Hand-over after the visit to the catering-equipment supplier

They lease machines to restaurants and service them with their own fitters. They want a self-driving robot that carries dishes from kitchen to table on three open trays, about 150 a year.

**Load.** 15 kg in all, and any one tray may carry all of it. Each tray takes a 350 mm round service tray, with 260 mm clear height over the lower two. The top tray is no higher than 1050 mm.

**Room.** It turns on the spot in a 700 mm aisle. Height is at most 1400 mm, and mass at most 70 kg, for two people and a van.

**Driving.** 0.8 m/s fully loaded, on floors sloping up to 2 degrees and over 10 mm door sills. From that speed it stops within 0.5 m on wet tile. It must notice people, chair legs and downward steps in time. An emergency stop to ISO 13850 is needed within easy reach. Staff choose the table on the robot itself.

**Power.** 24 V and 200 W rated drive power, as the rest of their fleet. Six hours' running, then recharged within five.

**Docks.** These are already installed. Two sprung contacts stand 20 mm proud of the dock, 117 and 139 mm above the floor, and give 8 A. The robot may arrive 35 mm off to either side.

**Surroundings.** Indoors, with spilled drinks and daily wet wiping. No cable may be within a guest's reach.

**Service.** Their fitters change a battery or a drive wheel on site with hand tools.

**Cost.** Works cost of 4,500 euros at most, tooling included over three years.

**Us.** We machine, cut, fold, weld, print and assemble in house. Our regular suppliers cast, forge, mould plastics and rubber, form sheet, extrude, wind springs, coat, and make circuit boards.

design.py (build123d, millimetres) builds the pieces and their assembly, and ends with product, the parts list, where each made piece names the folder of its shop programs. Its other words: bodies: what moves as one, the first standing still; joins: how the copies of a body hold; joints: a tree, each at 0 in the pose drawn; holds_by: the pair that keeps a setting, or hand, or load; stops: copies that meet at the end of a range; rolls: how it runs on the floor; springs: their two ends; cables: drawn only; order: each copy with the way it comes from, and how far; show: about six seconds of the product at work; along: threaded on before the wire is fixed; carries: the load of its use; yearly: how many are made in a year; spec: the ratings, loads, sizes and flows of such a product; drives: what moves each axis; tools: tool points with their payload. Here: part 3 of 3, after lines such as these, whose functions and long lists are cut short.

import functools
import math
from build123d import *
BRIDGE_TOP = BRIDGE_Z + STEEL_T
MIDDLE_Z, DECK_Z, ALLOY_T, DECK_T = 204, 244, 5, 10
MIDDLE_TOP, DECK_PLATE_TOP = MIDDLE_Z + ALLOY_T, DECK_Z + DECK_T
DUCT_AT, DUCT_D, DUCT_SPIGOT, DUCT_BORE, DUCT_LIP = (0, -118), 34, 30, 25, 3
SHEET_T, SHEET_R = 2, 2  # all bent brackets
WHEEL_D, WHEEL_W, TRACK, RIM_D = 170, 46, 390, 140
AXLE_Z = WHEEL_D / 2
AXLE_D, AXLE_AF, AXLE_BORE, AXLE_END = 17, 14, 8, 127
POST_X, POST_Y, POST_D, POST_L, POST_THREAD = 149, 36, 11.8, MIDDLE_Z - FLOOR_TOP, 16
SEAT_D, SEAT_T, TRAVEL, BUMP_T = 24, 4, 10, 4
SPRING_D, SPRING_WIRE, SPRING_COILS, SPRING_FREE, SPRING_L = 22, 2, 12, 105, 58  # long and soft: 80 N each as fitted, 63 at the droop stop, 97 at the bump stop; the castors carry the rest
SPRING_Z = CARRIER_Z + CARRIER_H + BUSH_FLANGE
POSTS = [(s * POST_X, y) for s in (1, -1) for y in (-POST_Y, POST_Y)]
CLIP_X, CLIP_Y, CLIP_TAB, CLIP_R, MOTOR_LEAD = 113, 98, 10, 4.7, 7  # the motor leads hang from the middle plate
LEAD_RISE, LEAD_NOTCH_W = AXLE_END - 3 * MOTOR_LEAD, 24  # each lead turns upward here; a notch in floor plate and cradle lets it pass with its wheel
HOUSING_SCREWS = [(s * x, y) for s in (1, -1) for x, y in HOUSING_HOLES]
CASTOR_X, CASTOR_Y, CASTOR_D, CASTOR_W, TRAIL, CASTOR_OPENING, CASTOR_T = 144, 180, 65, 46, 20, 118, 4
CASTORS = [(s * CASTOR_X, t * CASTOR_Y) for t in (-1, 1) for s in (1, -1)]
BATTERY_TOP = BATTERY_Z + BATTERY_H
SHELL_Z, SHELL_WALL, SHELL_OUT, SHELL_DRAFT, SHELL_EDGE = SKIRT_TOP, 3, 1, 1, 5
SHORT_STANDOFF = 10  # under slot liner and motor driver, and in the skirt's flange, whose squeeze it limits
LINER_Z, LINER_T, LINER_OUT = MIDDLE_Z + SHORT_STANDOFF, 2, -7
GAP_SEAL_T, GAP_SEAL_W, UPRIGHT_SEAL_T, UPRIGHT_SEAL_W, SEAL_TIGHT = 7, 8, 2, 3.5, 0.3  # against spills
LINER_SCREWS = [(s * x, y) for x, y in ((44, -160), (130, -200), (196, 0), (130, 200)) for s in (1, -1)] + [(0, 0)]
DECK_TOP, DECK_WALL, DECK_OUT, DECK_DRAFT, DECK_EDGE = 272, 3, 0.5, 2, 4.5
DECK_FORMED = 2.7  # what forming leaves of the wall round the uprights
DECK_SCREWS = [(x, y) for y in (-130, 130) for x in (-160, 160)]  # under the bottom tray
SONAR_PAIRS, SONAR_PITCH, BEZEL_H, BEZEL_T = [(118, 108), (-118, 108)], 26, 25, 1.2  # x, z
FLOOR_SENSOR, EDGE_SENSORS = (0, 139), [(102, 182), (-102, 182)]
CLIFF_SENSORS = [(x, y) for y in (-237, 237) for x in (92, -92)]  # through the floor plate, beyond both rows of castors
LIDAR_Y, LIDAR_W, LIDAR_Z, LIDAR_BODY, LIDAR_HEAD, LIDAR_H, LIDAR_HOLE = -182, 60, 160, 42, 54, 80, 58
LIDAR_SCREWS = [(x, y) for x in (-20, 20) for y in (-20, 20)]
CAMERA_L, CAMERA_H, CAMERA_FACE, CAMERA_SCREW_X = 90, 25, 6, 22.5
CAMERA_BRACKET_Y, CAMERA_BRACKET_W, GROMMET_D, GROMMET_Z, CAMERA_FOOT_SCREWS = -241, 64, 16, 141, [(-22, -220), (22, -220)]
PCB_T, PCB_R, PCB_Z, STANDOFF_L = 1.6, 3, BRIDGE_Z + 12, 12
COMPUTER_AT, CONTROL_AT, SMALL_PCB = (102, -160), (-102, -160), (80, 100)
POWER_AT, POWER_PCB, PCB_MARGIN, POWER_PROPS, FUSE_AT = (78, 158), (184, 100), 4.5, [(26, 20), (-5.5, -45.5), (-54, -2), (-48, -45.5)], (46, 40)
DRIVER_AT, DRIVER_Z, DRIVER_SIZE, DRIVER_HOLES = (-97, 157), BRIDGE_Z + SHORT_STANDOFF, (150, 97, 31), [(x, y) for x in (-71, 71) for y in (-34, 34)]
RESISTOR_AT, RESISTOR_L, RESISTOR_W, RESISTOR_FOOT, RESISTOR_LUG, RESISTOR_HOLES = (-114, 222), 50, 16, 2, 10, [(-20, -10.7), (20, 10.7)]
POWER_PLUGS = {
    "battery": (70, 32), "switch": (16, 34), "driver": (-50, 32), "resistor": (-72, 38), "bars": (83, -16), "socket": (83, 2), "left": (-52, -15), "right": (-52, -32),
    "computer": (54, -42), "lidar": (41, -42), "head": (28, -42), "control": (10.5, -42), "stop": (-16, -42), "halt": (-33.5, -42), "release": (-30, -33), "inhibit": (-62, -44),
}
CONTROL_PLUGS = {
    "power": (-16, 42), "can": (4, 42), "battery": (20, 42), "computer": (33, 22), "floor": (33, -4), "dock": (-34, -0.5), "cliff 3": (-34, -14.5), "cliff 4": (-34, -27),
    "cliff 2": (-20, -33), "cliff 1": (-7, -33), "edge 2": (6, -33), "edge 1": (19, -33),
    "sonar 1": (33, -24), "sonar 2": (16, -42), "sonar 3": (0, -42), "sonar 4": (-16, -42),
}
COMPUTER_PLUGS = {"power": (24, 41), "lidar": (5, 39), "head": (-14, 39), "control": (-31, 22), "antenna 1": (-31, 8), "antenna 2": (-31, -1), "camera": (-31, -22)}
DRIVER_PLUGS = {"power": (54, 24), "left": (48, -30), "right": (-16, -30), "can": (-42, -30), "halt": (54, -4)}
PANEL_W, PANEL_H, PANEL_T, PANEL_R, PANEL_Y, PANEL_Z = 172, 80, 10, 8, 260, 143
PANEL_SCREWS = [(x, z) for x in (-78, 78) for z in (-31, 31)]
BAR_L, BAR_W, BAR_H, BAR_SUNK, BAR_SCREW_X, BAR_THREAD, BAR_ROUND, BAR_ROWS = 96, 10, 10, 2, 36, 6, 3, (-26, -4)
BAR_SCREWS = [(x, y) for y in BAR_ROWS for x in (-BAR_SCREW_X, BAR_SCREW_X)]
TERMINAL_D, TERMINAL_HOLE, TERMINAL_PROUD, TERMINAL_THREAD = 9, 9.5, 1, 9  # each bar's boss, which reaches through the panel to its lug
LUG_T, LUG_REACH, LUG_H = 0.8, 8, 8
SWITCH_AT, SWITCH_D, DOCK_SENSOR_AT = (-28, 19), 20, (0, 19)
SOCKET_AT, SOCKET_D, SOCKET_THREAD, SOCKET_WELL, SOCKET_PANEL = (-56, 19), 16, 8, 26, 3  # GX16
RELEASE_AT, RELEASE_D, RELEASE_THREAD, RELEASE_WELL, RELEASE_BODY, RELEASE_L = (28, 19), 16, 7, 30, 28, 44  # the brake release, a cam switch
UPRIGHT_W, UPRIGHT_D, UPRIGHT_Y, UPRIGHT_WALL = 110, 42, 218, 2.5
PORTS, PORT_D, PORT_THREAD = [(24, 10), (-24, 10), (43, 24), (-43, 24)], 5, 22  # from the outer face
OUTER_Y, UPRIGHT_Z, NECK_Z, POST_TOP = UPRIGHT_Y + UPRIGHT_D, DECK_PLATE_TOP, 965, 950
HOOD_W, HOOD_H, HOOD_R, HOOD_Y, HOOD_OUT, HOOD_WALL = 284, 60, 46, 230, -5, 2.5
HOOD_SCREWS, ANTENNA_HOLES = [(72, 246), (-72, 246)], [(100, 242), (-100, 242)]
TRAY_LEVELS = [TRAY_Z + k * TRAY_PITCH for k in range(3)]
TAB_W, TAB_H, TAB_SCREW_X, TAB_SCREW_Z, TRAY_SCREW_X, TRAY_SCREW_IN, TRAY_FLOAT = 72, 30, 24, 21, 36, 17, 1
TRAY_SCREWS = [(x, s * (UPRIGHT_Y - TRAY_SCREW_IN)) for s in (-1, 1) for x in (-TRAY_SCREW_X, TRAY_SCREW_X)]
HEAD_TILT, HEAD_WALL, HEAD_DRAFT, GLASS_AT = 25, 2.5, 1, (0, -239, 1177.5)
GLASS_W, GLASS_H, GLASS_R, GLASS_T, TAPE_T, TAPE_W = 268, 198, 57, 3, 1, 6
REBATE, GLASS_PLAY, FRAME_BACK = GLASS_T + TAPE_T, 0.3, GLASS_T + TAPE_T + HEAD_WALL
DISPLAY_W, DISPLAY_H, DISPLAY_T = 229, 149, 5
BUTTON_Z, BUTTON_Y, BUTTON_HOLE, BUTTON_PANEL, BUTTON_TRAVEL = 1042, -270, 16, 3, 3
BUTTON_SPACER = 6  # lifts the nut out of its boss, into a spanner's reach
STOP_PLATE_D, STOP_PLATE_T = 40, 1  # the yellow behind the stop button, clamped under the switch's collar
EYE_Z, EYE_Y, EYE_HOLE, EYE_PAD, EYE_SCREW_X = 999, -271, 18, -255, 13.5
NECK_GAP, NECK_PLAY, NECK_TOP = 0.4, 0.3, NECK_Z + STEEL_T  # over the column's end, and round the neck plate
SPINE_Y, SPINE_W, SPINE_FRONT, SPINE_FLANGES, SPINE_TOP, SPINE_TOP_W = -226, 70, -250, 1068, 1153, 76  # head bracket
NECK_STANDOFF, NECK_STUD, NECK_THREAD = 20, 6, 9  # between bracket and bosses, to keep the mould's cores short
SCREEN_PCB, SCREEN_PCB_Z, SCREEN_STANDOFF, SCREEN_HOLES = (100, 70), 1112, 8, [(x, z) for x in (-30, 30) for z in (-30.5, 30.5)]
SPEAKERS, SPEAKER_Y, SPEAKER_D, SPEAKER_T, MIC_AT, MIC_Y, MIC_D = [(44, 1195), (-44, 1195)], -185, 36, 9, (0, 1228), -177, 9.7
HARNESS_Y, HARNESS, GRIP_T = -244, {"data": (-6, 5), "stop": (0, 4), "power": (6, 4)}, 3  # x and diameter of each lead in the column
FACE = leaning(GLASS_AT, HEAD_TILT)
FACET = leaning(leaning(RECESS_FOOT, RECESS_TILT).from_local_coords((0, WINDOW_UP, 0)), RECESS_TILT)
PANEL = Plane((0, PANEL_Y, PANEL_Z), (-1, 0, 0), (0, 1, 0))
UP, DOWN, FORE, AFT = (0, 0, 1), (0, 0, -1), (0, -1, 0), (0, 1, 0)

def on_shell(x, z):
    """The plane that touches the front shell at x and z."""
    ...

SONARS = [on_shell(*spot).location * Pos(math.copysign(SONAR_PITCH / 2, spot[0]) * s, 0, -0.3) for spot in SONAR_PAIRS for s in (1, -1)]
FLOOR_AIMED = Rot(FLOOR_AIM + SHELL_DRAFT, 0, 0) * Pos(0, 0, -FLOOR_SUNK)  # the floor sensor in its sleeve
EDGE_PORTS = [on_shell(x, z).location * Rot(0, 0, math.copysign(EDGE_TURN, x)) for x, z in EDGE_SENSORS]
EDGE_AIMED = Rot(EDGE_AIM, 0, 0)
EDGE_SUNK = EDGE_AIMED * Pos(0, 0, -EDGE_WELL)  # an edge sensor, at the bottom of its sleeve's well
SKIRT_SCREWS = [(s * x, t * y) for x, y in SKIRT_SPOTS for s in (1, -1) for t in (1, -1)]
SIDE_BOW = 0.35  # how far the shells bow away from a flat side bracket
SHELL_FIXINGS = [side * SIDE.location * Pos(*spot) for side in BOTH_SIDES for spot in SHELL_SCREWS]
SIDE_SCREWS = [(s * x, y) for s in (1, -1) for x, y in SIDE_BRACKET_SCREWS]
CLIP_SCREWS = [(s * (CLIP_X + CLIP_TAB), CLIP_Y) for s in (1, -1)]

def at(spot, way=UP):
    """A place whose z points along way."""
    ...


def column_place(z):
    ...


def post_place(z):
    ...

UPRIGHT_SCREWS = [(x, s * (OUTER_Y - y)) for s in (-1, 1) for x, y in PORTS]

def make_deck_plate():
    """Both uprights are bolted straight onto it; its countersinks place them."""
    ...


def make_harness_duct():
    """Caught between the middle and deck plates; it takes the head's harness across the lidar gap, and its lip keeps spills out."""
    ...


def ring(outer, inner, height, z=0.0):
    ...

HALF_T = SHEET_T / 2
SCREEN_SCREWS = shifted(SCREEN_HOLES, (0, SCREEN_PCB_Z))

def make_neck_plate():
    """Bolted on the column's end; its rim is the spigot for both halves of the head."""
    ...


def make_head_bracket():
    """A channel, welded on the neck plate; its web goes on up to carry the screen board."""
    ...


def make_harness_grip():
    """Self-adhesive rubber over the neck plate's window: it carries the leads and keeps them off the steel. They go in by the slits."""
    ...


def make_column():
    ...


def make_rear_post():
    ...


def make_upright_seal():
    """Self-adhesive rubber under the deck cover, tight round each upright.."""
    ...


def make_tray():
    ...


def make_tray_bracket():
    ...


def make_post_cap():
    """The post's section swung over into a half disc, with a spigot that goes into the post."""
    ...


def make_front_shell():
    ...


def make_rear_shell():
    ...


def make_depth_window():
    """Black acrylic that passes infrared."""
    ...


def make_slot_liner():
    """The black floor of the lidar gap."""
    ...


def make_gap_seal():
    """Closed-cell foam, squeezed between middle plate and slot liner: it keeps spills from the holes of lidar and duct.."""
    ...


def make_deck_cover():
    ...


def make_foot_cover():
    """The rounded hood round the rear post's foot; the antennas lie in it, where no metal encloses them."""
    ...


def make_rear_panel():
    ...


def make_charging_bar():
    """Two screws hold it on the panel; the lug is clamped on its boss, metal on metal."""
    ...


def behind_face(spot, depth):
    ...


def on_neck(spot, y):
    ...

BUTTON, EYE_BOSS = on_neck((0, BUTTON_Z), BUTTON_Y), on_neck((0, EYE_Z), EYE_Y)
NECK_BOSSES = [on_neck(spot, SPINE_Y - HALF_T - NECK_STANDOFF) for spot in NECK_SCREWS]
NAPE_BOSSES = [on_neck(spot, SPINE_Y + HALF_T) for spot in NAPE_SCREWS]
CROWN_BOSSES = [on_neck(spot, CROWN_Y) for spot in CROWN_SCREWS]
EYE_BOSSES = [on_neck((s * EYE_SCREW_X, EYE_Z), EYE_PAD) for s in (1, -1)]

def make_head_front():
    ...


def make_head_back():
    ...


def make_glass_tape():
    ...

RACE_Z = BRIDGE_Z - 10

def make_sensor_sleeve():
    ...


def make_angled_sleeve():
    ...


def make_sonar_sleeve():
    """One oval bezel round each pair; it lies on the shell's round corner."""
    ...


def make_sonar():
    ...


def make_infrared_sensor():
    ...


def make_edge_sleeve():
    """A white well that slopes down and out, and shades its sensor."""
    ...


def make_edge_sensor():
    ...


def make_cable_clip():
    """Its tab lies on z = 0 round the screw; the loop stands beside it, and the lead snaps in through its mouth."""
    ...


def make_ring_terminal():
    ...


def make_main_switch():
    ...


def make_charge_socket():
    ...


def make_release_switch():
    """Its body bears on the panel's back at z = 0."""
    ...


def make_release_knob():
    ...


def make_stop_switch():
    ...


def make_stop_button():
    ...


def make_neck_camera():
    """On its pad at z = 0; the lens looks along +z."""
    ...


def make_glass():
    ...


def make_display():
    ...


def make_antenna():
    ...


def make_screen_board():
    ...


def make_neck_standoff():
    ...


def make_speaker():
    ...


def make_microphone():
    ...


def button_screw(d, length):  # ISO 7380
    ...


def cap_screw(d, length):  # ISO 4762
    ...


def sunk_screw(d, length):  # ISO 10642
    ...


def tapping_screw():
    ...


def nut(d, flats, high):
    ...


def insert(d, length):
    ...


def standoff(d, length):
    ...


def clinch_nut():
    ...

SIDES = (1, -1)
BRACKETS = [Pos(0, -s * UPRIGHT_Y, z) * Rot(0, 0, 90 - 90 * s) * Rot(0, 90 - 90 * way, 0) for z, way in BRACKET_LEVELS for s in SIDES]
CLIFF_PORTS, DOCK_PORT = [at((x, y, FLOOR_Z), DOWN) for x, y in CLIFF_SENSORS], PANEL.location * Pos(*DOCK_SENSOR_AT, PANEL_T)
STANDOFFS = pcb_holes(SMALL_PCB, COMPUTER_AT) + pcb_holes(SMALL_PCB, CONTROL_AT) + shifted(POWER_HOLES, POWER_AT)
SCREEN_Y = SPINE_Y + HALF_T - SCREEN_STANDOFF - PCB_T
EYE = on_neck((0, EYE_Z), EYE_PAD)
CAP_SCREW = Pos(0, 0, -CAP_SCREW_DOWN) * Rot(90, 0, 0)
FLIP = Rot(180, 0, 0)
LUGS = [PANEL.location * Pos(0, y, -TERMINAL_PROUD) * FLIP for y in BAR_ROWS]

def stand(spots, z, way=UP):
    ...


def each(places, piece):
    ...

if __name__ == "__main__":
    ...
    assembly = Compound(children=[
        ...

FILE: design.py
        *each([place * Pos(0, 0, -SHEET_T) * FLIP for place in SHELL_FIXINGS], clinch_nut()),  # Side nut
        *each([Location(Plane((x, y, MIDDLE_Z), (math.copysign(1, x), 0, 0), DOWN)) for x, y in CLIP_SCREWS], make_cable_clip()),  # Cable clip

        *each(stand(SIDE_SCREWS + CLIP_SCREWS, MIDDLE_Z - SHEET_T, DOWN), button_screw(4, 6)),  # Hanger screw
        Pos() * make_front_shell(),  # Front shell-1
        Pos() * make_rear_shell(),  # Rear shell-1
        *each([place * Pos(0, 0, SHELL_WALL + SIDE_BOW - 0.05) for place in SHELL_FIXINGS], button_screw(4, 8)),  # Shell screw
        FACET.location * make_depth_window(),  # Depth window-1
        *each([on_shell(*spot).location for spot in SONAR_PAIRS], make_sonar_sleeve()),  # Sonar sleeve
        *each(SONARS, make_sonar()),  # Sonar
        on_shell(*FLOOR_SENSOR).location * make_angled_sleeve(),  # Sensor sleeve-1
        on_shell(*FLOOR_SENSOR).location * FLOOR_AIMED * make_infrared_sensor(),  # Floor sensor-1
        *each(CLIFF_PORTS, make_sensor_sleeve()),  # Cliff sleeve
        *each(CLIFF_PORTS, make_infrared_sensor()),  # Cliff sensor
        DOCK_PORT * make_sensor_sleeve(),  # Dock sleeve-1
        DOCK_PORT * make_infrared_sensor(),  # Dock sensor-1
        *each(EDGE_PORTS, make_edge_sleeve()),  # Edge sleeve
        *each([port * EDGE_SUNK for port in EDGE_PORTS], make_edge_sensor()),  # Edge sensor
        *each(stand(LINER_SCREWS, MIDDLE_Z), standoff(4, SHORT_STANDOFF)),  # Liner standoff
        Pos(0, 0, MIDDLE_TOP) * make_gap_seal(),  # Gap seal-1
        Pos(0, 0, LINER_Z) * make_slot_liner(),  # Slot liner-1
        *each(stand(LINER_SCREWS, LINER_Z + LINER_T), button_screw(4, 8)),  # Liner screw
        PANEL.location * make_rear_panel(),  # Rear panel-1
        *each([PANEL.location * Pos(0, y, PANEL_T - BAR_SUNK) for y in BAR_ROWS], make_charging_bar()),  # Charging bar
        *each([PANEL.location * Pos(*spot) * FLIP for spot in BAR_SCREWS], button_screw(4, 12)),  # Bar screw
        *each(LUGS, make_ring_terminal()),  # Ring terminal
        *each([lug * Pos(0, 0, LUG_T) for lug in LUGS], ring(9, 4.3, 0.5)),  # Wave washer
        *each([lug * Pos(0, 0, LUG_T + 0.5) for lug in LUGS], button_screw(4, 8)),  # Terminal screw
        PANEL.location * Pos(*SWITCH_AT, PANEL_T) * make_main_switch(),  # Main switch-1
        PANEL.location * Pos(*SWITCH_AT) * FLIP * nut(SWITCH_D, 23, 4),  # Switch nut-1
        PANEL.location * Pos(*SOCKET_AT, SOCKET_PANEL) * make_charge_socket(),  # Charge socket-1
        PANEL.location * Pos(*RELEASE_AT) * make_release_switch(),  # Release switch-1
        PANEL.location * Pos(*RELEASE_AT, RELEASE_THREAD + 0.5) * make_release_knob(),  # Release knob-1
        *each([PANEL.location * Pos(*SOCKET_AT) * FLIP, BUTTON * Pos(0, 0, -BUTTON_PANEL - BUTTON_SPACER) * FLIP, PANEL.location * Pos(*RELEASE_AT, SOCKET_PANEL)], nut(16, 19, 3)),  # Panel nut
        *each([PANEL.location * Pos(*spot, PANEL_T) for spot in PANEL_SCREWS], button_screw(4, 14)),  # Panel screw
        Pos(*DUCT_AT, MIDDLE_Z) * make_harness_duct(),  # Harness duct-1
        Pos(0, 0, DECK_Z) * make_deck_plate(),  # Deck plate-1
        *each(stand(DECK_SCREWS, DECK_Z), standoff(4, DECK_TOP - DECK_WALL - DECK_Z)),  # Cover standoff
        column_place(UPRIGHT_Z) * make_column(),  # Column-1
        post_place(UPRIGHT_Z) * make_rear_post(),  # Rear post-1
        *each(stand(UPRIGHT_SCREWS, DECK_Z, DOWN), sunk_screw(6, 30)),  # Upright screw
        Pos() * make_deck_cover(),  # Deck cover-1
        *each([place(DECK_TOP - DECK_FORMED - UPRIGHT_SEAL_T) for place in (column_place, post_place)], make_upright_seal()),  # Upright seal
        *each(stand(DECK_SCREWS, DECK_TOP), button_screw(4, 12)),  # Cover screw
        Pos(0, 0, DECK_TOP) * make_foot_cover(),  # Foot cover-1
        *each([Location(Plane((x, HOOD_Y + HOOD_WALL, DECK_TOP + 25), (1, 0, 0), FORE)) for x, _ in ANTENNA_HOLES], make_antenna()),  # Antenna
        *each(stand(HOOD_SCREWS, DECK_TOP, DOWN), insert(4, 6)),  # Hood insert
        *each(stand(HOOD_SCREWS, DECK_TOP - DECK_WALL, DOWN), button_screw(4, 10)),  # Hood screw
        *each(BRACKETS, make_tray_bracket()),  # Tray bracket
        *each([place * at((s * TAB_SCREW_X, SHEET_T, TAB_SCREW_Z), AFT) for place in BRACKETS for s in SIDES], button_screw(5, 10)),  # Tab screw
        *each([place for z in TRAY_LEVELS for place in stand(TRAY_SCREWS, z - SHEET_T, DOWN)], clinch_nut()),  # Tray nut
        *each([Pos(0, 0, z) for z in TRAY_LEVELS], make_tray()),  # Tray
        *each([place for z in TRAY_LEVELS for place in stand(TRAY_SCREWS, z + ALLOY_T)], sunk_screw(4, 10)),  # Tray screw
        post_place(POST_TOP) * make_post_cap(),  # Post cap-1
        post_place(POST_TOP) * CAP_SCREW * Pos(0, 0, -UPRIGHT_WALL - 0.3) * insert(4, 6),  # Cap insert-1
        post_place(POST_TOP) * CAP_SCREW * button_screw(4, 10),  # Cap screw-1
        column_place(NECK_Z) * make_neck_plate(),  # Neck plate-1
        Pos() * make_head_bracket(),  # Head bracket-1
        *each([place * Pos(0, 0, SHEET_T) for place in NAPE_BOSSES], clinch_nut()),  # Nape nut
        Pos(0, HARNESS_Y, NECK_TOP) * make_harness_grip(),  # Harness grip-1
        *each([column_place(NECK_TOP) * Pos(*spot) for spot in PORTS], cap_screw(6, 25)),  # Neck bolt
        *each([on_neck(spot, SPINE_Y + HALF_T) for spot in SCREEN_SCREWS], standoff(3, SCREEN_STANDOFF)),  # Screen standoff
        Location(Plane((0, SCREEN_Y, SCREEN_PCB_Z), (-1, 0, 0), AFT)) * make_screen_board(),  # Screen board-1
        *each([on_neck(spot, SCREEN_Y) for spot in SCREEN_SCREWS], button_screw(3, 6)),  # Screen screw
        Pos() * make_head_front(),  # Head front-1
        *each([place * FLIP for place in NECK_BOSSES + CROWN_BOSSES], insert(4, 6)),  # Head insert
        behind_face((0, 0), REBATE) * make_glass_tape(),  # Glass tape-1
        FACE.location * make_glass(),  # Glass-1
        behind_face((0, 0), GLASS_T) * make_display(),  # Display-1
        EYE * make_neck_camera(),  # Neck camera-1
        *each([place * Pos(0, 0, -PCB_T) * FLIP for place in EYE_BOSSES], tapping_screw()),  # Eye screw
        BUTTON * ring(STOP_PLATE_D, BUTTON_HOLE + 0.3, STOP_PLATE_T),  # Stop plate-1
        BUTTON * Pos(0, 0, STOP_PLATE_T) * make_stop_switch(),  # Stop switch-1
        BUTTON * Pos(0, 0, STOP_PLATE_T) * make_stop_button(),  # Stop button-1
        BUTTON * Pos(0, 0, -BUTTON_PANEL) * FLIP * ring(21, BUTTON_HOLE + 0.3, BUTTON_SPACER),  # Switch spacer-1
        *each(NECK_BOSSES, make_neck_standoff()),  # Neck standoff
        *each([place * Pos(0, 0, -NECK_STANDOFF - SHEET_T) * FLIP for place in NECK_BOSSES], button_screw(4, 8)),  # Head screw
        Pos() * make_head_back(),  # Head back-1
        *each([on_neck(spot, SPEAKER_Y) for spot in SPEAKERS], make_speaker()),  # Speaker
        on_neck(MIC_AT, MIC_Y) * make_microphone(),  # Microphone-1
        *each([place * Pos(0, 0, -HEAD_WALL) * FLIP for place in NAPE_BOSSES + CROWN_BOSSES], button_screw(4, 8)),  # Back screw
    ])


# ---------------------------------------------------------------- the product


def copies(name, first, last=None):
    """Name-1 to Name-first, or Name-first to Name-last."""
    return [f"{name}-{k}" for k in (range(first, last + 1) if last else range(1, first + 1))]


def put(names, way=UP, travel=40):
    return {"put": [names] if isinstance(names, str) else names, "from": list(way), "travel": travel}


def made(name, material, finish, **more):
    return {name: {"folder": name.lower().replace(" ", "_"), "material": material, "finish": finish, **more}}


def bought(name, unit, finish, material, grams, **more):
    return {name: {"bought": unit, "finish": finish, "material": material, "grams": grams, **more}}


def thread(male, d, pitch, start, end):
    return {"male": male, "d": d, "pitch": pitch, "from": list(start), "to": list(end)}


def lead(d, finish, *spots, last="chassis"):
    """A cable through corner points, bent at three diameters; its last two bends and its end ride on the body named last."""
    spots, through = [Vector(spot) for spot in spots], []
    ways = [(b - a).normalized() for a, b in zip(spots, spots[1:])]
    for spot, a, b in zip(spots[1:], ways, ways[1:]):
        leg = 3 * d * math.tan(math.radians(a.get_angle(b)) / 2)
        through += [(spot - a * leg, a), (spot + b * leg, b)]
    through = [(spots[0], ways[0]), *through, (spots[-1], ways[-1])]
    return {"d": d, "finish": finish, "through": [[last if k >= len(through) - 5 else "chassis", [round(v, 2) for v in p], [round(v, 3) for v in w]] for k, (p, w) in enumerate(through)]}


def riser(plugs, origin, top):
    """For a unit with upright sockets: the socket of that name, and the corner over it at height z."""
    return lambda name, z: [(plugs[name][0] + origin[0], plugs[name][1] + origin[1], h) for h in (top(name), z)]


power = riser(POWER_PLUGS, POWER_AT, lambda name: PCB_Z + PCB_T + {"battery": 16, "driver": 16, "switch": 22}.get(name, 10))
control = riser(CONTROL_PLUGS, CONTROL_AT, lambda name: PCB_Z + PCB_T + 8)
computer = riser(COMPUTER_PLUGS, COMPUTER_AT, lambda name: PCB_Z + PCB_T + 13)
driver = riser(DRIVER_PLUGS, DRIVER_AT, lambda name: DRIVER_Z + DRIVER_SIZE[2])
in_head, on_panel = FACE.from_local_coords, PANEL.from_local_coords
RUN_Z, SOCKET_Z, CLIP_Z, PLUG_Z = DECK_PLATE_TOP + DUCT_LIP + 4, LIDAR_Z + 14, MIDDLE_Z - CLIP_R, BATTERY_TOP + 6


def screen_socket(x):
    return [(x, SCREEN_Y - 4.5, SCREEN_PCB_Z - SCREEN_PCB[1] / 2 - below) for below in (17, 0)]


def up_the_column(name):
    """From the duct along the deck plate, through the column's notch and up, past the stop switch to the screen board."""
    x = HARNESS[name][0]
    return [(x, DUCT_AT[1], RUN_Z), (x, HARNESS_Y, RUN_Z), (x, HARNESS_Y, 990), (2.4 * x, HARNESS_Y, 1022), *screen_socket(2.4 * x)]


def to_axle(s):
    """Through the clip, along a free span that swings with the suspension, and down to the axle."""
    return [(s * CLIP_X, CLIP_Y - 12, CLIP_Z), (s * LEAD_RISE, 0, CLIP_Z - TRAVEL - 2), (s * LEAD_RISE, 0, AXLE_Z), (s * (AXLE_END + 55), 0, AXLE_Z)]


def from_sensor(place, depth=28):
    """From a sensor's tail, straight back."""
    return [(place * Pos(0, 0, -d)).position for d in (17, depth)]


def beside(spots, dx=0.0, dy=0.0):
    """The same way, at one pin of the plug."""
    return [(x + dx, y + dy, z) for x, y, z in spots]


def from_cliff(k):
    """Up between the bridge and the shell."""
    x, y = CLIFF_SENSORS[k]
    return [*from_sensor(CLIFF_PORTS[k], 26), (x, y + math.copysign(18, y), 80)]


def from_release(dx, z, y):
    """From a terminal on the brake release's back, straight forward to y."""
    return [(dx - RELEASE_AT[0], v, z) for v in (PANEL_Y - RELEASE_L, y)]


def from_socket(dx, depth):
    """From a contact of the charge socket, straight forward."""
    return beside([on_panel((*SOCKET_AT, z)) for z in (SOCKET_PANEL - SOCKET_THREAD - 4, -depth)], dx)


def to_resistor(s, z):
    x, y = RESISTOR_AT[0] + s * (RESISTOR_L / 2 + RESISTOR_LUG - 2), RESISTOR_AT[1]
    return [(x, y - 18, z), (x, y, z - 10), (x, y, BRIDGE_TOP + RESISTOR_W / 2)]


def to_antenna(s):
    x, y = ANTENNA_HOLES[s < 0]
    return [(s * 6, -111, 140 + 3 * s), (s * 6, -111, RUN_Z), (x, -20, RUN_Z), (x, y, RUN_Z), (x, y, DECK_TOP + 8), (x, HOOD_Y + HOOD_WALL + 2, DECK_TOP + 20)]


HUB_MOTOR = "hub motor 6.5 inch, brushless 24 V 100 W, 5 N m rated and 13 N m peak, with Hall sensors and 4096-count encoder"
CASTOR = "twin-wheel swivel castor 65, polyurethane, ball race, 60 kg"
COMPUTER = "navigation computer 12 V 15 W with heat sink and fan"
SONAR = "pair of ultrasonic sensors 5 V 40 kHz in an oval rubber sleeve"
FLOOR_EYE = "infrared distance sensor 5 V, 1 m, with angled rubber sleeve"
EDGE_EYE = "infrared time-of-flight distance sensor 5 V, 2 m, with white infrared window and recessed angled rubber sleeve"
CLIFF_EYE = "infrared drop sensor 5 V with rubber sleeve"
DOCK_EYE = "infrared docking receiver and range sensor 5 V, one pulse and one analogue output, with rubber sleeve"
STOP = "emergency stop button 16 mm, latching, two NC contacts, 24 V 3 A"
POLES_OF_PLUG = (("red rubber", 1), ("black rubber", -1))
WHITE, BLACK, STEEL, ALLOY = "#e9e9e4", "#141414", "mild steel S235", "aluminium 5052-H32"
# Screws into metal are bought with a locking patch; listed plain
STANDARD = {
    "ISO7380 M3x5": ["Camera screw"],
    "ISO7380 M3x6": ["Skirt screw", "Screen screw"],
    "ISO7380 M3x8": ["Board screw", "Lidar screw", "Resistor screw"],
    "ISO7380 M4x6": ["Strap screw", "Hanger screw", "Housing screw"],
    "ISO7380 M4x8": ["Bracket screw", "Shell screw", "Liner screw", "Head screw", "Back screw", "Terminal screw"],
    "ISO7380 M4x10": ["Driver screw", "Hood screw", "Cap screw"],
    "ISO7380 M4x12": ["Bar screw", "Cover screw"],
    "ISO7380 M4x14": ["Panel screw"],
    "ISO7380 M5x8": ["Cradle screw"],
    "ISO7380 M5x10": ["Tab screw"],
    "ISO7380 M6x10": ["Castor screw"],
    "ISO7380 M6x16": ["Post screw", "Middle screw"],
    "ISO7380 M6x20": ["Pillar screw"],
    "ISO4762 M5x20": ["Clamp screw"],
    "ISO4762 M6x25": ["Neck bolt"],
    "ISO4762 M6x65": ["Stack bolt"],
    "ISO10642 M4x10": ["Tray screw"],
    "ISO10642 M6x30": ["Upright screw"],
    "TAPPING 2.9x9.5": ["Eye screw"],
    "DIN6799 9": ["Retaining clip"],
    "ISO7089 M3": ["Skirt washer"],
    "DIN137 M4": ["Wave washer"],
    "CLINCH M4": ["Cradle nut", "Bracket nut", "Side nut", "Tray nut", "Nape nut"],
    "STANDOFF M3x8": ["Screen standoff"],
    "STANDOFF M3x10": ["Skirt standoff"],
    "STANDOFF M3x12": ["Board standoff"],
    "STANDOFF M4x10": ["Driver standoff", "Liner standoff"],
    "STANDOFF M4x25": ["Cover standoff"],
    "INSERT M4x6": ["Hood insert", "Cap insert", "Head insert"],
}
WHEELS, CORNERS = ("left", "right"), ("front left", "front right", "rear left", "rear right")


def stator_parts(k):
    return [f"{name}-{k}" for name in ("Motor axle", "Motor stator", "Motor winding", "Encoder board")] + copies("Bearing inner ring", 2 * k - 1, 2 * k)


def rotor_parts(k):
    return [f"{name}-{k}" for name in ("Motor rim", "Motor magnets", "Motor cover", "Motor seal", "Encoder ring", "Tyre")] + copies("Bearing outer ring", 2 * k - 1, 2 * k)


def carrier_steps(k):
    return [{"group": f"carrier {k}", "steps": [put(f"Wheel carrier-{k}"), put(copies("Guide bush", 2 * k - 1, 2 * k), UP, 60)]}, put(f"@carrier {k}", UP, 160)]


def wheel_steps(k):
    return [put(stator_parts(k) + rotor_parts(k), DOWN, 150), put(f"Axle clamp-{k}", DOWN, 60), put(copies("Clamp screw", 4 * k - 3, 4 * k), DOWN, 70)]


def with_nuts(name, nuts, way):
    """A bracket, and its self-clinching nuts pressed in."""
    return {"group": name, "steps": [put(name), put(nuts, way, 15)]}


def castor_steps(first):
    steps = [put([f"Castor {part}-{k}" for part in ("plate", "fork", "wheels")], DOWN) for k in (first, first + 1)]
    return steps + [put(copies("Castor screw", 4 * first - 3, 4 * first + 4), DOWN)]


product = {
    "name": "Three-tray restaurant delivery robot",
    "yearly": 150,
    "pieces": {
        **made("Floor plate", STEEL, "black paint"),
        **made("Front bridge", STEEL, "zinc steel"),
        **made("Rear bridge", STEEL, "zinc steel"),
        **made("Middle plate", ALLOY, "aluminium"),
        **made("Deck plate", ALLOY, "black anodised aluminium"),
        **made("Bridge spacer", "free-cutting steel 11SMnPb30", "zinc steel"),
        **made("Lower pillar", "free-cutting steel 11SMnPb30", "zinc steel"),
        **made("Upper pillar", "free-cutting steel 11SMnPb30", "blackened steel"),
        **made("Harness duct", "acetal (POM)", "black plastic"),
        **made("Wheel carrier", "aluminium 6061-T6", "aluminium"),
        **made("Axle clamp", STEEL, "zinc steel"),
        **made("Guide post", "stainless steel 303", "stainless steel"),
        **made("Guide bush", "acetal (POM)", "white plastic"),
        **made("Spring", "spring steel", "blackened steel"),
        **made("Spring seat", "aluminium 6061-T6", "aluminium"),
        **made("Droop ring", "rubber NR", "black rubber"),
        **made("Battery cradle", "steel DC01", "zinc steel"),
        **made("Battery strap", "steel DC01", "zinc steel"),
        **made("Battery mat", "foam", "black foam"),
        **made("Side bracket", "steel DC01", "zinc steel"),
        **made("Wheel housing", "steel DC01", "black paint"),
        **made("Lidar seat", "steel DC01", "black paint"),
        **made("Camera bracket", "steel DC01", "black paint"),
        **made("Panel bracket", "steel DC01", "zinc steel"),
        **made("Neck plate", STEEL, "zinc steel"),
        **made("Head bracket", "steel DC01", "zinc steel"),
        **made("Harness grip", "rubber EPDM", "black rubber"),
        **made("Skirt", "rubber EPDM", "#7c7c78 rubber"),
        **made("Front shell", "ABS", f"{WHITE} plastic"),
        **made("Rear shell", "ABS", f"{WHITE} plastic"),
        **made("Depth window", "acrylic", "#101014 plastic"),
        **made("Slot liner", "ABS", f"{BLACK} plastic"),
        **made("Deck cover", "ABS", f"{WHITE} plastic"),
        **made("Foot cover", "PA12", f"{WHITE} paint"),
        **made("Rear panel", "acetal (POM)", "black plastic"),
        **made("Charging bar", "brass C360", "nickel"),
        **made("Gap seal", "foam", "black foam"),
        **made("Upright seal", "rubber EPDM", "black rubber"),
        **made("Column", "aluminium 6063-T6", f"{WHITE} paint"),
        **made("Rear post", "aluminium 6063-T6", f"{WHITE} paint"),
        **made("Post cap", "PA12", f"{WHITE} paint"),
        **made("Tray", ALLOY, "#4e433f paint"),
        **made("Tray bracket", "steel DC01", f"{BLACK} paint"),
        **made("Head front", "ABS", f"{WHITE} plastic"),
        **made("Head back", "ABS", f"{WHITE} plastic"),
        **made("Glass tape", "foam", "black foam"),
        **made("Power board", "FR4", "green plastic"),
        **made("Control board", "FR4", "green plastic"),
        **bought("Motor axle", HUB_MOTOR, "steel", "steel", 150),
        **bought("Motor stator", HUB_MOTOR, "blackened steel", "steel", 830),
        **bought("Motor winding", HUB_MOTOR, "copper", "copper", 380),
        **bought("Encoder board", HUB_MOTOR, "green plastic", "FR4", 8),
        **bought("Bearing inner ring", HUB_MOTOR, "steel", "steel", 14),
        **bought("Bearing outer ring", HUB_MOTOR, "steel", "steel", 26),
        **bought("Motor rim", HUB_MOTOR, "black paint", "aluminium", 365),
        **bought("Motor magnets", HUB_MOTOR, "nickel", "steel", 390),
        **bought("Motor cover", HUB_MOTOR, "aluminium", "aluminium", 195),
        **bought("Motor seal", HUB_MOTOR, "black rubber", "rubber NBR", 2),
        **bought("Encoder ring", HUB_MOTOR, "dark grey plastic", "ferrite", 11),
        **bought("Tyre", HUB_MOTOR, "black rubber", "rubber", 390),
        **bought("Castor plate", CASTOR, "zinc steel", "steel", 220),
        **bought("Castor fork", CASTOR, "black paint", "zinc", 200),
        **bought("Castor wheels", CASTOR, "#262626 plastic", "polyurethane", 140),
        **bought("Battery", "LiFePO4 battery pack 24 V 30 Ah with BMS protection and thermistor", "#2660b8 plastic", "lithium cells", 6800),
        **bought("Motor driver", "two-channel servo driver 24 V, 15 A a channel and 30 A peak, CAN, with isolated stop input and alarm output", "black anodised aluminium", "aluminium", 460),
        **bought("Brake resistor", "wirewound braking resistor 6.8 ohm 50 W in an aluminium case", "gold anodised aluminium", "aluminium", 32),
        **bought("Computer", COMPUTER, "green plastic", "FR4", 90),
        **bought("Computer fan", COMPUTER, "black anodised aluminium", "aluminium", 110),
        **bought("Lidar", "lidar 270 degrees 25 m, 12 V 3 W", "black plastic", "PC", 250, threads=[thread(False, 3, 0.5, (*spot, 0), (*spot, 8)) for spot in LIDAR_SCREWS]),
        **bought("Depth camera", "depth camera 90 x 25 x 25, USB 5 V 2 W", "black plastic", "aluminium", 75, threads=[thread(False, 3, 0.5, (s * CAMERA_SCREW_X, 0, -CAMERA_H), (s * CAMERA_SCREW_X, 0, 6 - CAMERA_H)) for s in SIDES]),
        **bought("Sonar", SONAR, "black plastic", "ABS", 6),
        **bought("Sonar sleeve", SONAR, f"{WHITE} plastic", "silicone", 3),
        **bought("Floor sensor", FLOOR_EYE, "black plastic", "ABS", 6),
        **bought("Sensor sleeve", FLOOR_EYE, f"{WHITE} plastic", "silicone", 1),
        **bought("Edge sensor", EDGE_EYE, f"{WHITE} plastic", "PC", 3),
        **bought("Edge sleeve", EDGE_EYE, f"{WHITE} plastic", "silicone", 1),
        **bought("Cliff sensor", CLIFF_EYE, "black plastic", "ABS", 6),
        **bought("Cliff sleeve", CLIFF_EYE, "black rubber", "silicone", 1),
        **bought("Dock sensor", DOCK_EYE, "black plastic", "ABS", 6),
        **bought("Dock sleeve", DOCK_EYE, "black rubber", "silicone", 1),
        **bought("Post washer", "large washer ISO 7093 M6", "zinc steel", "steel", 3),
        **bought("Grommet", "rubber grommet, bore 10, for a 16 hole in 2 mm sheet", "black rubber", "rubber EPDM", 1),
        **bought("Cable clip", "open snap-in clip for 7 mm cable, M4", "black plastic", "PA6", 1),
        **bought("Ring terminal", "ring terminal M4, right-angle, 2.5 mm2", "tin", "copper", 1),
        **bought("Switch spacer", "spacer ring 16 x 21 x 6", "black plastic", "PA6", 1),
        **bought("Main switch", "round rocker switch M20, 24 V 30 A", "black plastic", "PA6", 14, threads=[thread(True, SWITCH_D, 1.5, (0, 0, 0), (0, 0, -16))]),
        **bought("Switch nut", "panel nut M20x1.5", "black plastic", "PA6", 2, threads=[thread(False, SWITCH_D, 1.5, (0, 0, 0), (0, 0, 4))]),
        **bought("Charge socket", "GX16 panel socket, three shrouded female contacts (plus, minus, drive inhibit), 30 V 10 A", "nickel", "zinc", 16, threads=[thread(True, SOCKET_D, 1, (0, 0, 0), (0, 0, -SOCKET_THREAD))]),
        **bought("Release switch", "rotary cam switch M16, two positions, four poles and an auxiliary contact, 24 V 16 A", "dark grey plastic", "PA6", 55, threads=[thread(True, RELEASE_D, 1, (0, 0, 0), (0, 0, RELEASE_THREAD))]),
        **bought("Release knob", "push-on bar knob 22 for a flatted 6 mm shaft", "black plastic", "PA6", 2),
        **bought("Panel nut", "panel nut M16x1", "nickel", "brass", 3, threads=[thread(False, 16, 1, (0, 0, 0), (0, 0, 3))]),
        **bought("Antenna", "adhesive antenna 36 x 20, Wi-Fi and 4G", "black plastic", "PET", 2),
        **bought("Glass", "cover glass 268 x 198 x 3, toughened, edge ground, with touch film and black border", "#0b0d18 plastic", "glass", 375),
        **bought("Display", "LCD module 10.1 inch 1280 x 800, 3 W", "dark grey plastic", "glass", 260),
        **bought("Screen board", "screen computer 12 V 6 W with audio amplifier", "green plastic", "FR4", 70),
        **bought("Neck camera", "camera module, USB 5 V 1 W, lens barrel 18", "black plastic", "ABS", 14),
        **bought("Stop switch", STOP, "chrome", "brass", 18, threads=[thread(True, BUTTON_HOLE, 1, (0, 0, 0), (0, 0, -17))]),
        **bought("Stop button", STOP, "#8e1c2c plastic", "PC", 4),
        **bought("Stop plate", "yellow emergency stop plate 40 x 1, for a 16 mm button", "#f2c200 plastic", "PC", 1),
        **bought("Neck standoff", "hexagon standoff M4 x 20, male and female", "nickel", "brass", 6, threads=[thread(True, 4, 0.7, (0, 0, 0), (0, 0, NECK_STUD)), thread(False, 4, 0.7, (0, 0, -NECK_STANDOFF), (0, 0, NECK_THREAD - NECK_STANDOFF))]),
        **bought("Speaker", "loudspeaker 36 mm, 4 ohm 2 W", "black plastic", "steel", 18),
        **bought("Microphone", "electret microphone 9.7 x 5", "aluminium", "aluminium", 1),
        **{name: {"bought": size} for size, names in STANDARD.items() for name in names},
    },
    "bodies": {
        "chassis": ["Floor plate-1"],
        **{f"{side} carrier": [f"Wheel carrier-{k}", f"Axle clamp-{k}", *copies("Guide bush", 2 * k - 1, 2 * k), *copies("Clamp screw", 4 * k - 3, 4 * k), *stator_parts(k)] for k, side in enumerate(WHEELS, 1)},
        **{f"{side} wheel": rotor_parts(k) for k, side in enumerate(WHEELS, 1)},
        **{f"{corner} fork": [f"Castor fork-{k}"] for k, corner in enumerate(CORNERS, 1)},
        **{f"{corner} castor": [f"Castor wheels-{k}"] for k, corner in enumerate(CORNERS, 1)},
        "stop button": ["Stop button-1"],
    },
    "joins": [
        *[[f"Guide bush-{k}", f"Wheel carrier-{(k + 1) // 2}", "press"] for k in range(1, 5)],
        *[[name, "Front bridge-1" if k < 8 else "Rear bridge-1", "press"] for k, name in enumerate(copies("Board standoff", len(STANDOFFS)))],
        *[[name, "Rear bridge-1", "press"] for name in copies("Driver standoff", 4)],
        *[[name, "Deck plate-1", "press"] for name in copies("Cover standoff", 4)],
        *[[name, "Floor plate-1", "press"] for name in copies("Skirt standoff", len(SKIRT_SCREWS))],
        *[[name, "Middle plate-1", "press"] for name in copies("Liner standoff", len(LINER_SCREWS))],
        *[[name, "Head bracket-1", "press"] for name in copies("Screen standoff", 4) + copies("Nape nut", 4)],
        ["Head bracket-1", "Neck plate-1", "weld"],  # TIG, a 2 mm fillet
        *[[name, "Battery cradle-1", "press"] for name in copies("Cradle nut", 4)],
        *[[name, "Panel bracket-1", "press"] for name in copies("Bracket nut", 4)],
        *[[name, f"Side bracket-{k // 4 + 1}", "press"] for k, name in enumerate(copies("Side nut", 8))],
        *[[name, f"Tray bracket-{k // 2 + 1}", "press"] for k, name in enumerate(copies("Tray nut", 12))],
        *[[name, "Front shell-1", "press"] for name in copies("Sonar sleeve", 2)],
        *[[name, "Front shell-1", "snap"] for name in ["Sensor sleeve-1", *copies("Edge sleeve", 2)]],
        *[[name, "Floor plate-1", "press"] for name in copies("Cliff sleeve", 4)],
        ["Dock sleeve-1", "Rear panel-1", "press"],
        ["Release knob-1", "Release switch-1", "press"],
        # The knurled inserts are melted in, not pressed cold
        *[[name, "Foot cover-1", "press"] for name in copies("Hood insert", 2)],
        *[[name, "Head front-1", "press"] for name in copies("Head insert", 6)],
        ["Cap insert-1", "Post cap-1", "press"],
        *[[name, "Foot cover-1", "glue"] for name in copies("Antenna", 2)],
        *[[name, "Head back-1", "glue"] for name in [*copies("Speaker", 2), "Microphone-1"]],
        *[[name, "Floor plate-1", "glue"] for name in copies("Droop ring", 4)],
        ["Grommet-1", "Camera bracket-1", "press"],
        ["Harness grip-1", "Neck plate-1", "glue"],
        ["Gap seal-1", "Middle plate-1", "glue"],
        *[[name, "Deck cover-1", "glue"] for name in copies("Upright seal", 2)],
        ["Battery mat-1", "Battery cradle-1", "glue"],
        ["Depth window-1", "Front shell-1", "glue"],
        ["Glass tape-1", "Head front-1", "glue"],
        ["Glass-1", "Glass tape-1", "glue"],
        ["Display-1", "Glass-1", "glue"],
    ],

    "joints": [
        # On a level floor the wheels stand at mid travel; they drop only into dips, or while the castors climb a threshold.
        *[{"name": f"{side} suspension", "type": "slide", "on": "chassis", "moves": f"{side} carrier", "at": [s * POST_X, 0, AXLE_Z], "axis": UP, "range": [-TRAVEL, TRAVEL]} for side, s in zip(WHEELS, SIDES)],
        *[{"name": f"{side} wheel", "type": "hinge", "on": f"{side} carrier", "moves": f"{side} wheel", "at": [s * TRACK / 2, 0, AXLE_Z], "axis": [1, 0, 0]} for side, s in zip(WHEELS, SIDES)],
        *[{"name": f"{corner} swivel", "type": "hinge", "on": "chassis", "moves": f"{corner} fork", "at": [x, y, RACE_Z], "axis": UP} for corner, (x, y) in zip(CORNERS, CASTORS)],
        *[{"name": f"{corner} castor", "type": "hinge", "on": f"{corner} fork", "moves": f"{corner} castor", "at": [x, y + TRAIL, CASTOR_D / 2], "axis": [1, 0, 0]} for corner, (x, y) in zip(CORNERS, CASTORS)],
        # It latches when pushed, and a twist lets it go; only the stroke is listed
        {"name": "stop button", "type": "slide", "on": "chassis", "moves": "stop button", "at": [0, BUTTON_Y, BUTTON_Z], "axis": AFT, "range": [0, BUTTON_TRAVEL], "holds_by": ["Stop button-1", "Stop switch-1"]},
    ],
    "stops": [
        *[{"joint": f"{side} suspension", "at": -TRAVEL, "between": [f"Wheel carrier-{k}", f"Droop ring-{2 * k}"]} for k, side in enumerate(WHEELS, 1)],
        *[{"joint": f"{side} suspension", "at": TRAVEL, "between": [f"Guide bush-{2 * k}", f"Spring seat-{2 * k}"]} for k, side in enumerate(WHEELS, 1)],
        *[{"joint": "stop button", "at": end, "between": ["Stop button-1", "Stop switch-1"]} for end in (0, BUTTON_TRAVEL)],
    ],
    "springs": [{"copy": f"Spring-{k}", "from": [f"{WHEELS[x < 0]} carrier", [x, y, SPRING_Z]], "to": ["chassis", [x, y, SPRING_Z + SPRING_L]]} for k, (x, y) in enumerate(POSTS, 1)],
    # Direct drive: 810 degrees a second is 1.2 m/s; it reverses at 0.2 m/s at most. The driver holds the wheels, and without power K2 and K3 short their windings.
    # There is no friction brake yet, so without power it creeps on a slope and must be parked on a level floor. The brake release opens the short, to wheel it away; its knob has no joint here
    # The driver ramps every stop, the stop button's too, at 1.5 m/s2 and with the rated torque at most; with 15 kg on the top tray the rear castors stay down to 1.9 m/s2.
    "drives": [{"joint": f"{side} wheel", "by": [f"Motor axle-{k}", f"Motor rim-{k}"], "rated": 5, "peak": 13, "speed": 810, "brake": False} for k, side in enumerate(WHEELS, 1)],
    "rolls": {"along": FORE, "wheels": [[f"{side} wheel", f"Tyre-{k}"] for k, side in enumerate(WHEELS, 1)] + [[f"{corner} castor", f"Castor wheels-{k}"] for k, corner in enumerate(CORNERS, 1)]},
    "tools": [{"on": "Tray-3", "at": [0, 0, TRAY_LEVELS[2] + ALLOY_T], "payload_kg": 15}],
    "carries": [{"on": copies("Tray", 3), "newtons": 150}],
    # Rails
    #   24 V, 20 A peak, in single cores of 4 mm2: battery > 30 A fuse F1 > main switch > stop relay K1 > motor driver (power board J1, J2, J3); Q3 and R8 precharge the driver
    #   24 V, 8 A charge: bars J4 through the ideal diode Q7, so that the battery never feeds them, or socket J5 > 15 A fuse F2 > battery, with the main switch on or off
    #   31 V, 4.5 A braking: what the battery doesn't take back, chopper Q1 leads from the driver's rail into the brake resistor (J12)
    #   12 V, 3 A: converter U1 > computer J6 (1.4 A with its fan and the depth camera), lidar J7 (0.25 A), head J8 (1.2 A)
    #   5 V, 1 A: converter U2 > control board J9 (0.4 A), which feeds the four sonars and the floor, edge, cliff and dock sensors, and makes its own 3.3 V
    # Loads and inputs
    #   hub motors: driver channels left and right; one cable each with three phases (15 A), Hall sensors and encoder; a tap from the phases through the brake release to K2 and K3 (J13, J14)
    #   stop button: two NC channels on J10. One opens the driver's stop input (J11), which brakes; 1.3 s later the other drops K1, which cuts the drives
    #   K1 drops at once, and the stop input with it, on the driver's alarm (J11), under 19 V, with the charger plugged in (J15), or 30 ms after the control board's last pulse (J9)
    #   start: the pulses come first, and power the driver; they go on only if its rail is up within 0.3 s and it answers within 3 s
    #   K2 and K3 close only when K1 is off and the driver's rail has fallen under 16 V, and open before K1 closes again
    #   brake release: its auxiliary contact (J16) opens both stop channels while the short is lifted
    #   control board: reads the stop button, the bars, the charger's plug, and the driver's rail, which shows a welded K1
    #   motor driver: CAN from the control board; battery management: RS485 to the control board; control board: serial to the computer
    #   lidar and screen board: Ethernet to the computer; depth camera: USB; antennas: coax
    #   display, neck camera, speakers and microphone: on the screen board
    # The other leads are one jacket round all their cores. Keyed plugs, and the service loops of battery, shell and head leads, are left out
    "cables": [
        *[lead(4.5, colour, (30 - 3.6 * s, 27, PLUG_Z), (30 - 3.6 * s, 95 + s, PLUG_Z), *beside(power("battery", PLUG_Z), dy=3.6 * s)[::-1]) for colour, s in POLES_OF_PLUG],
        *[lead(4.5, "red rubber", *beside(power("switch", on_panel(SWITCH_AT).Z + 4 * s), 5 * s), *[on_panel((SWITCH_AT[0], SWITCH_AT[1] + 4 * s, depth)) for depth in (-48, PANEL_T - 22)]) for s in SIDES],
        *[lead(4.5, colour, *beside(power("driver", 156), dy=3.6 * s), *beside(driver("power", 156), dy=3 * s)[::-1]) for colour, s in POLES_OF_PLUG],
        *[lead(3, "white rubber", *beside(power("resistor", z), dy=-2.75 * s), *to_resistor(s, z)) for s, z in ((1, 142), (-1, 147))],
        *[lead(5, "black rubber", *from_release(-8, z, 195), *beside(driver(side, z), 6.5)[::-1]) for side, z in zip(WHEELS, (163, 171))],
        *[lead(5, "black rubber", *from_release(8, z, y), *power(side, z)[::-1]) for side, z, y in zip(WHEELS, (163, 171), (195, 150))],
        lead(3, "orange rubber", *from_release(0, 167, 119), (32, 119, 167), *power("release", 167)[::-1]),
        lead(MOTOR_LEAD, "black rubber", *driver("left", CLIP_Z), (CLIP_X, 127, CLIP_Z), *to_axle(1), last="left carrier"),
        lead(MOTOR_LEAD, "black rubber", *driver("right", CLIP_Z), *to_axle(-1), last="right carrier"),
        *[lead(4, colour, *[on_panel((-LUG_REACH, row, -depth)) for depth in (LUG_H + TERMINAL_PROUD, 22)], (130, 228, z), (182, 180, z), *[(x + s * 2.5, y, h) for x, y, h in power("bars", z)[::-1]]) for colour, row, z, s in (("black rubber", BAR_ROWS[0], 140, 1), ("red rubber", BAR_ROWS[1], 150, -1))],
        lead(5, "black rubber", *from_socket(1.5, 24), (110, 236, 162), (166, 205, 162), *power("socket", 162)[::-1]),
        lead(2, "orange rubber", *from_socket(-3, 20), (45, 215, 178), (8, 130, 178), *power("inhibit", 178)[::-1]),
        lead(4, "yellow rubber", *power("computer", 150), (126, 70, 150), *computer("power", 150)[::-1]),
        lead(4, "yellow rubber", *power("lidar", SOCKET_Z), (119, -104, SOCKET_Z), (-16, -104, SOCKET_Z), (-16, LIDAR_Y + 36, SOCKET_Z)),
        lead(5, "blue rubber", *computer("lidar", SOCKET_Z), (16, -121, SOCKET_Z), (16, LIDAR_Y + 36, SOCKET_Z)),
        lead(4, "yellow rubber", *power("head", 135), (99, 85, 135), (99, 60, 190), (99, -112, 190), (6, DUCT_AT[1], 190), *up_the_column("power")),
        lead(5, "blue rubber", *computer("head", 150), (-6, DUCT_AT[1], 150), *up_the_column("data")),
        lead(4, "orange rubber", *power("stop", 152), (0, 108, 152), (0, 108, 192), (0, -112, 192), (0, -112, RUN_Z), (0, HARNESS_Y, RUN_Z), (0, HARNESS_Y, BUTTON_Z - 7.5)),
        lead(3, "orange rubber", *power("halt", 146), (14, 121, 146), *driver("halt", 146)[::-1]),
        lead(5, "grey rubber", *power("control", 138), (40, 103, 138), (-120, 103, 138), *control("power", 138)[::-1]),
        lead(3, "green rubber", *driver("can", 150), (-126, 90, 150), (-126, -90, 150), *control("can", 150)[::-1]),
        lead(3, "green rubber", (-30, -16, PLUG_Z), (-30, -80, PLUG_Z), *control("battery", PLUG_Z)[::-1]),
        lead(3, "grey rubber", *control("computer", 130), *computer("control", 130)[::-1]),
        lead(4, "black rubber", *computer("camera", 150), (88, -238, 177), FACET.from_local_coords((CAMERA_L / 2, 0, -CAMERA_FACE - CAMERA_H / 2))),
        lead(3, "grey rubber", *from_sensor(on_shell(*FLOOR_SENSOR).location * FLOOR_AIMED, 19), (0, CAMERA_BRACKET_Y + 4, GROMMET_Z + 1), (0, -222, GROMMET_Z), (-45, -222, GROMMET_Z), (-45, -164, GROMMET_Z), *control("floor", GROMMET_Z)[::-1]),
        lead(3, "grey rubber", *from_cliff(0), (86, -256, 100), (-80, -250, 100), (-80, -246, 152), *control("cliff 1", 152)[::-1]),
        lead(3, "grey rubber", *from_cliff(1), (-88, -255, 100), (-88, -250, 144), *control("cliff 2", 144)[::-1]),
        lead(3, "grey rubber", *from_cliff(2), (92, 252, 187), (-90, 240, 187), (-126, 190, 187), (-126, -150, 187), *control("cliff 3", 187)[::-1]),
        lead(3, "grey rubber", *from_cliff(3), (-94, 253, 192), (-131, 200, 192), (-131, -150, 192), *control("cliff 4", 192)[::-1]),
        lead(2, "grey rubber", *from_sensor(EDGE_PORTS[0] * EDGE_SUNK, 22), (76, -234, 194), (-74, -234, 194), *control("edge 1", 194)[::-1]),
        lead(2, "grey rubber", *from_sensor(EDGE_PORTS[1] * EDGE_SUNK, 22), *control("edge 2", 190)[::-1]),
        lead(3, "grey rubber", *from_sensor(DOCK_PORT), (0, 218, 180), (-126, 160, 180), (-126, -100, 180), *control("dock", 180)[::-1]),
        lead(3, "grey rubber", *from_sensor(SONARS[0]), (110, -220, 136), (80, -235, 136), (-78, -235, 136), *control("sonar 1", 136)[::-1]),
        lead(3, "grey rubber", *from_sensor(SONARS[1]), (95, -232, 126), (74, -235, 126), (-84, -235, 126), *control("sonar 2", 126)[::-1]),
        lead(3, "grey rubber", *from_sensor(SONARS[3]), (-102, -226, 130), *control("sonar 3", 130)[::-1]),
        lead(3, "grey rubber", *from_sensor(SONARS[2]), (-120, -222, 130), *control("sonar 4", 130)[::-1]),
        lead(2, "black rubber", *computer("antenna 1", 143), (40, -111, 143), *to_antenna(1)),
        lead(2, "black rubber", *computer("antenna 2", 137), (34, -111, 137), *to_antenna(-1)),
        lead(3, "black rubber", (8, -251.4, EYE_Z + 12), (8, -251.4, EYE_Z + 18), (14, -253, 1032), (12, -250, 1050), *screen_socket(4)),
        *[lead(2, "red rubber", *[(math.copysign(40, x), SCREEN_Y - 3, SCREEN_PCB_Z + up) for up in (18, 43)], (x, SPEAKER_Y - 24, z), (x, SPEAKER_Y - SPEAKER_T, z)) for x, z in SPEAKERS],
        lead(2, "black rubber", *[(-18, SCREEN_Y - 3, SCREEN_PCB_Z + up) for up in (33, 43)], (0, MIC_Y - 16, MIC_AT[1]), (0, MIC_Y - 5, MIC_AT[1])),
        lead(1, "orange rubber", in_head((0, -30, -GLASS_T - DISPLAY_T)), (0, SCREEN_Y - 11, SCREEN_PCB_Z + 30), (0, SCREEN_Y, SCREEN_PCB_Z + 30)),
    ],
    "order": [
        put("Floor plate-1"),
        put(copies("Skirt standoff", len(SKIRT_SCREWS)), DOWN),
        put("Skirt-1"),
        put(copies("Skirt washer", len(SKIRT_SCREWS))),
        put(copies("Skirt screw", len(SKIRT_SCREWS))),
        put(copies("Guide post", 4)),
        put(copies("Post washer", 4), DOWN),
        put(copies("Post screw", 4), DOWN),
        *[put([f"Cliff sleeve-{k}", f"Cliff sensor-{k}"], DOWN) for k in range(1, 5)],
        put(copies("Droop ring", 4), UP, 170),
        *carrier_steps(1),
        *carrier_steps(2),
        put(copies("Spring", 4), UP, 105),
        put(copies("Spring seat", 4), UP, 90),
        put(copies("Retaining clip", 4), (-1, 0, 0), 20),
        put(copies("Wheel housing", 2), UP, 170),
        put(copies("Housing screw", len(HOUSING_SCREWS))),
        put(copies("Bridge spacer", 8)),
        {"group": "depth camera", "steps": [put("Camera bracket-1"), put("Grommet-1", FORE), put("Depth camera-1", FACET.z_dir), put(copies("Camera screw", 2), -FACET.z_dir, 15)]},
        {"group": "lidar", "steps": [put("Lidar seat-1"), put("Lidar-1"), put(copies("Lidar screw", 4), DOWN)]},
        {"group": "front bridge", "steps": [
            put("Front bridge-1"),
            put(copies("Board standoff", 8), DOWN),
            *castor_steps(1),
            put("@depth camera"),
            put(copies("Bracket screw", 2), UP, 20),
            put("@lidar", UP, 110),
            put(copies("Bracket screw", 3, 6)),
            put(["Computer-1", "Computer fan-1"]),
            put("Control board-1"),
            put(copies("Board screw", 8)),
        ]},
        put("@front bridge", UP, 200),
        with_nuts("Panel bracket-1", copies("Bracket nut", 4), FORE),
        {"group": "rear bridge", "steps": [
            put("Rear bridge-1"),
            put(copies("Board standoff", 9, len(STANDOFFS)) + copies("Driver standoff", 4), DOWN),
            *castor_steps(3),
            put("Motor driver-1"),
            put(copies("Driver screw", 4)),
            put("Brake resistor-1"),
            put(copies("Resistor screw", 2)),
            put("Power board-1"),
            put(copies("Board screw", 9, len(STANDOFFS))),
            put("@Panel bracket-1"),
            put(copies("Bracket screw", 7, 8)),
        ]},
        put("@rear bridge", UP, 200),
        put(copies("Lower pillar", 8), UP, 120),
        put(copies("Stack bolt", 8), DOWN, 80),
        *[with_nuts(f"Side bracket-{k}", copies("Side nut", 4 * k - 3, 4 * k), -SHELL_FIXINGS[4 * k - 1].z_axis.direction) for k in (1, 2)],
        {"group": "middle plate", "steps": [
            put("Middle plate-1"),
            put(copies("Liner standoff", len(LINER_SCREWS)), DOWN),
            put("@Side bracket-1", DOWN),
            put("@Side bracket-2", DOWN),
            put(copies("Cable clip", 2), DOWN),
            put(copies("Hanger screw", 6), DOWN, 15),
        ]},
        put("@middle plate", UP, 210),
        put(copies("Upper pillar", 6)),
        put(copies("Middle screw", 6)),
        {"group": "rear panel", "steps": [
            put("Rear panel-1"),
            put([*copies("Charging bar", 2), "Main switch-1", "Charge socket-1"], AFT),
            put(["Dock sleeve-1", "Dock sensor-1"], AFT),
            put([*copies("Bar screw", 4), *copies("Ring terminal", 2), "Switch nut-1", "Panel nut-1"], FORE),
            put(copies("Wave washer", 2), FORE),
            put(copies("Terminal screw", 2), FORE),
            put("Release switch-1", FORE),
            put("Panel nut-3", AFT),
            put("Release knob-1", AFT),
        ]},
        put("@rear panel", AFT, 60),
        put(copies("Panel screw", 4), AFT),
        put("Harness duct-1", UP, 50),
        put("Gap seal-1", UP, 60),
        put("Slot liner-1", UP, 60),
        put(copies("Liner screw", len(LINER_SCREWS))),
        {"group": "deck", "steps": [put("Deck plate-1"), put(copies("Cover standoff", 4), DOWN), put(["Column-1", "Rear post-1"]), put(copies("Upright screw", 8), DOWN)]},
        put("@deck"),
        put(copies("Pillar screw", 6)),
        {"group": "hood", "steps": [put("Foot cover-1"), put(copies("Hood insert", 2), DOWN), {"put": copies("Antenna", 2), "path": [[0, 4, 0], [0, 0, -50]]}]},
        {"group": "deck cover", "steps": [put("Deck cover-1"), put(copies("Upright seal", 2), DOWN), put("@hood"), put(copies("Hood screw", 2), DOWN)]},
        put("@deck cover", UP, 740),
        put(copies("Cover screw", 4)),
        *[with_nuts(f"Tray bracket-{k}", copies("Tray nut", 2 * k - 1, 2 * k), DOWN) for k in range(1, 7)],
        *[step for k in range(3) for step in (
            put(f"@Tray bracket-{2 * k + 1}", AFT),
            put(f"@Tray bracket-{2 * k + 2}", FORE),
            put(copies("Tab screw", 4 * k + 1, 4 * k + 2), AFT),
            put(copies("Tab screw", 4 * k + 3, 4 * k + 4), FORE),
            put(f"Tray-{k + 1}", (1, 0, 0), 360),
            put(copies("Tray screw", 4 * k + 1, 4 * k + 4)),
        )],
        {"group": "cap", "steps": [put("Post cap-1"), put("Cap insert-1", AFT)]},
        put("@cap"),
        put("Cap screw-1", AFT),
        {"group": "head bracket", "steps": [put("Neck plate-1"), put("Head bracket-1"), put(copies("Screen standoff", 4), AFT), put(copies("Nape nut", 4), FORE), put("Harness grip-1")]},
        put("@head bracket"),
        put(copies("Neck bolt", 4)),
        put("Screen board-1", FORE),
        put(copies("Screen screw", 4), FORE),
        {"group": "glass", "steps": [put("Glass-1"), put("Display-1", -FACE.z_dir)]},
        {"group": "head front", "steps": [
            put("Head front-1"),
            put(copies("Head insert", 6), AFT),
            put("Stop plate-1", FORE),
            put(["Stop switch-1", "Stop button-1"], FORE),
            put(["Switch spacer-1", "Neck camera-1"], AFT),
            put("Panel nut-2", AFT),
            put(copies("Eye screw", 2) + copies("Neck standoff", 4), AFT),
            put("Glass tape-1", FACE.z_dir),
            put("@glass", FACE.z_dir),
        ]},
        put("@head front", FORE, 130),
        put(copies("Head screw", 4), AFT),
        {"group": "head back", "steps": [put("Head back-1"), put([*copies("Speaker", 2), "Microphone-1"], FORE)]},
        put("@head back", AFT, 80),
        put(copies("Back screw", 6), AFT),
        # On a stand: wheels and battery from below, then the shells. Each comes off again by itself. The motor leads go up through their notches first, and snap into their clips.
        *wheel_steps(1),
        *wheel_steps(2),
        {"group": "battery", "steps": [
            put("Battery cradle-1"),
            put(copies("Cradle nut", 4), DOWN),
            put("Battery mat-1"),
            put("Battery-1"),
            put(copies("Battery strap", 2), UP, 160),
            put(copies("Strap screw", 4)),
        ]},
        put("@battery", DOWN, 170),
        put(copies("Cradle screw", 4), DOWN),
        {"group": "front shell", "steps": [
            put("Front shell-1"),
            put("Depth window-1", -FACET.z_dir, 20),
            *[put([f"Sonar sleeve-{k}", *copies("Sonar", 2 * k - 1, 2 * k)], on_shell(*spot).z_dir) for k, spot in enumerate(SONAR_PAIRS, 1)],
            put(["Sensor sleeve-1", "Floor sensor-1"], (on_shell(*FLOOR_SENSOR).location * FLOOR_AIMED).z_axis.direction),
            *[put([f"Edge sleeve-{k}", f"Edge sensor-{k}"], (port * EDGE_AIMED).z_axis.direction) for k, port in enumerate(EDGE_PORTS, 1)],
        ]},
        put("@front shell", FORE, 290),
        put("Rear shell-1", AFT, 290),
        *[put(copies("Shell screw", 4 * k - 3, 4 * k), SHELL_FIXINGS[4 * k - 1].z_axis.direction) for k in (1, 2)],
    ],
    "show": [
        {"light": True, "seconds": 0.3},
        {"move": {"roll": 900}, "seconds": 2},
        {"move": {"left suspension": TRAVEL, "right suspension": TRAVEL}, "seconds": 0.4},
        {"move": {"left suspension": 0, "right suspension": 0}, "seconds": 0.4},
        {"move": {f"{corner} swivel": 180 for corner in CORNERS}, "seconds": 0.8},
        {"move": {"roll": 0}, "seconds": 2},
        {"move": {"stop button": BUTTON_TRAVEL}, "seconds": 0.4},
    ],
    "spec": {"size": [510, 570, 1270], "grams": 60000, "volts": 24, "watts": 200, "run_hours": 6, "loads": [{"on": "Tray-3", "newtons": 150, "way": DOWN, "at": [0, 0, TRAY_LEVELS[2] + ALLOY_T]}]},
}
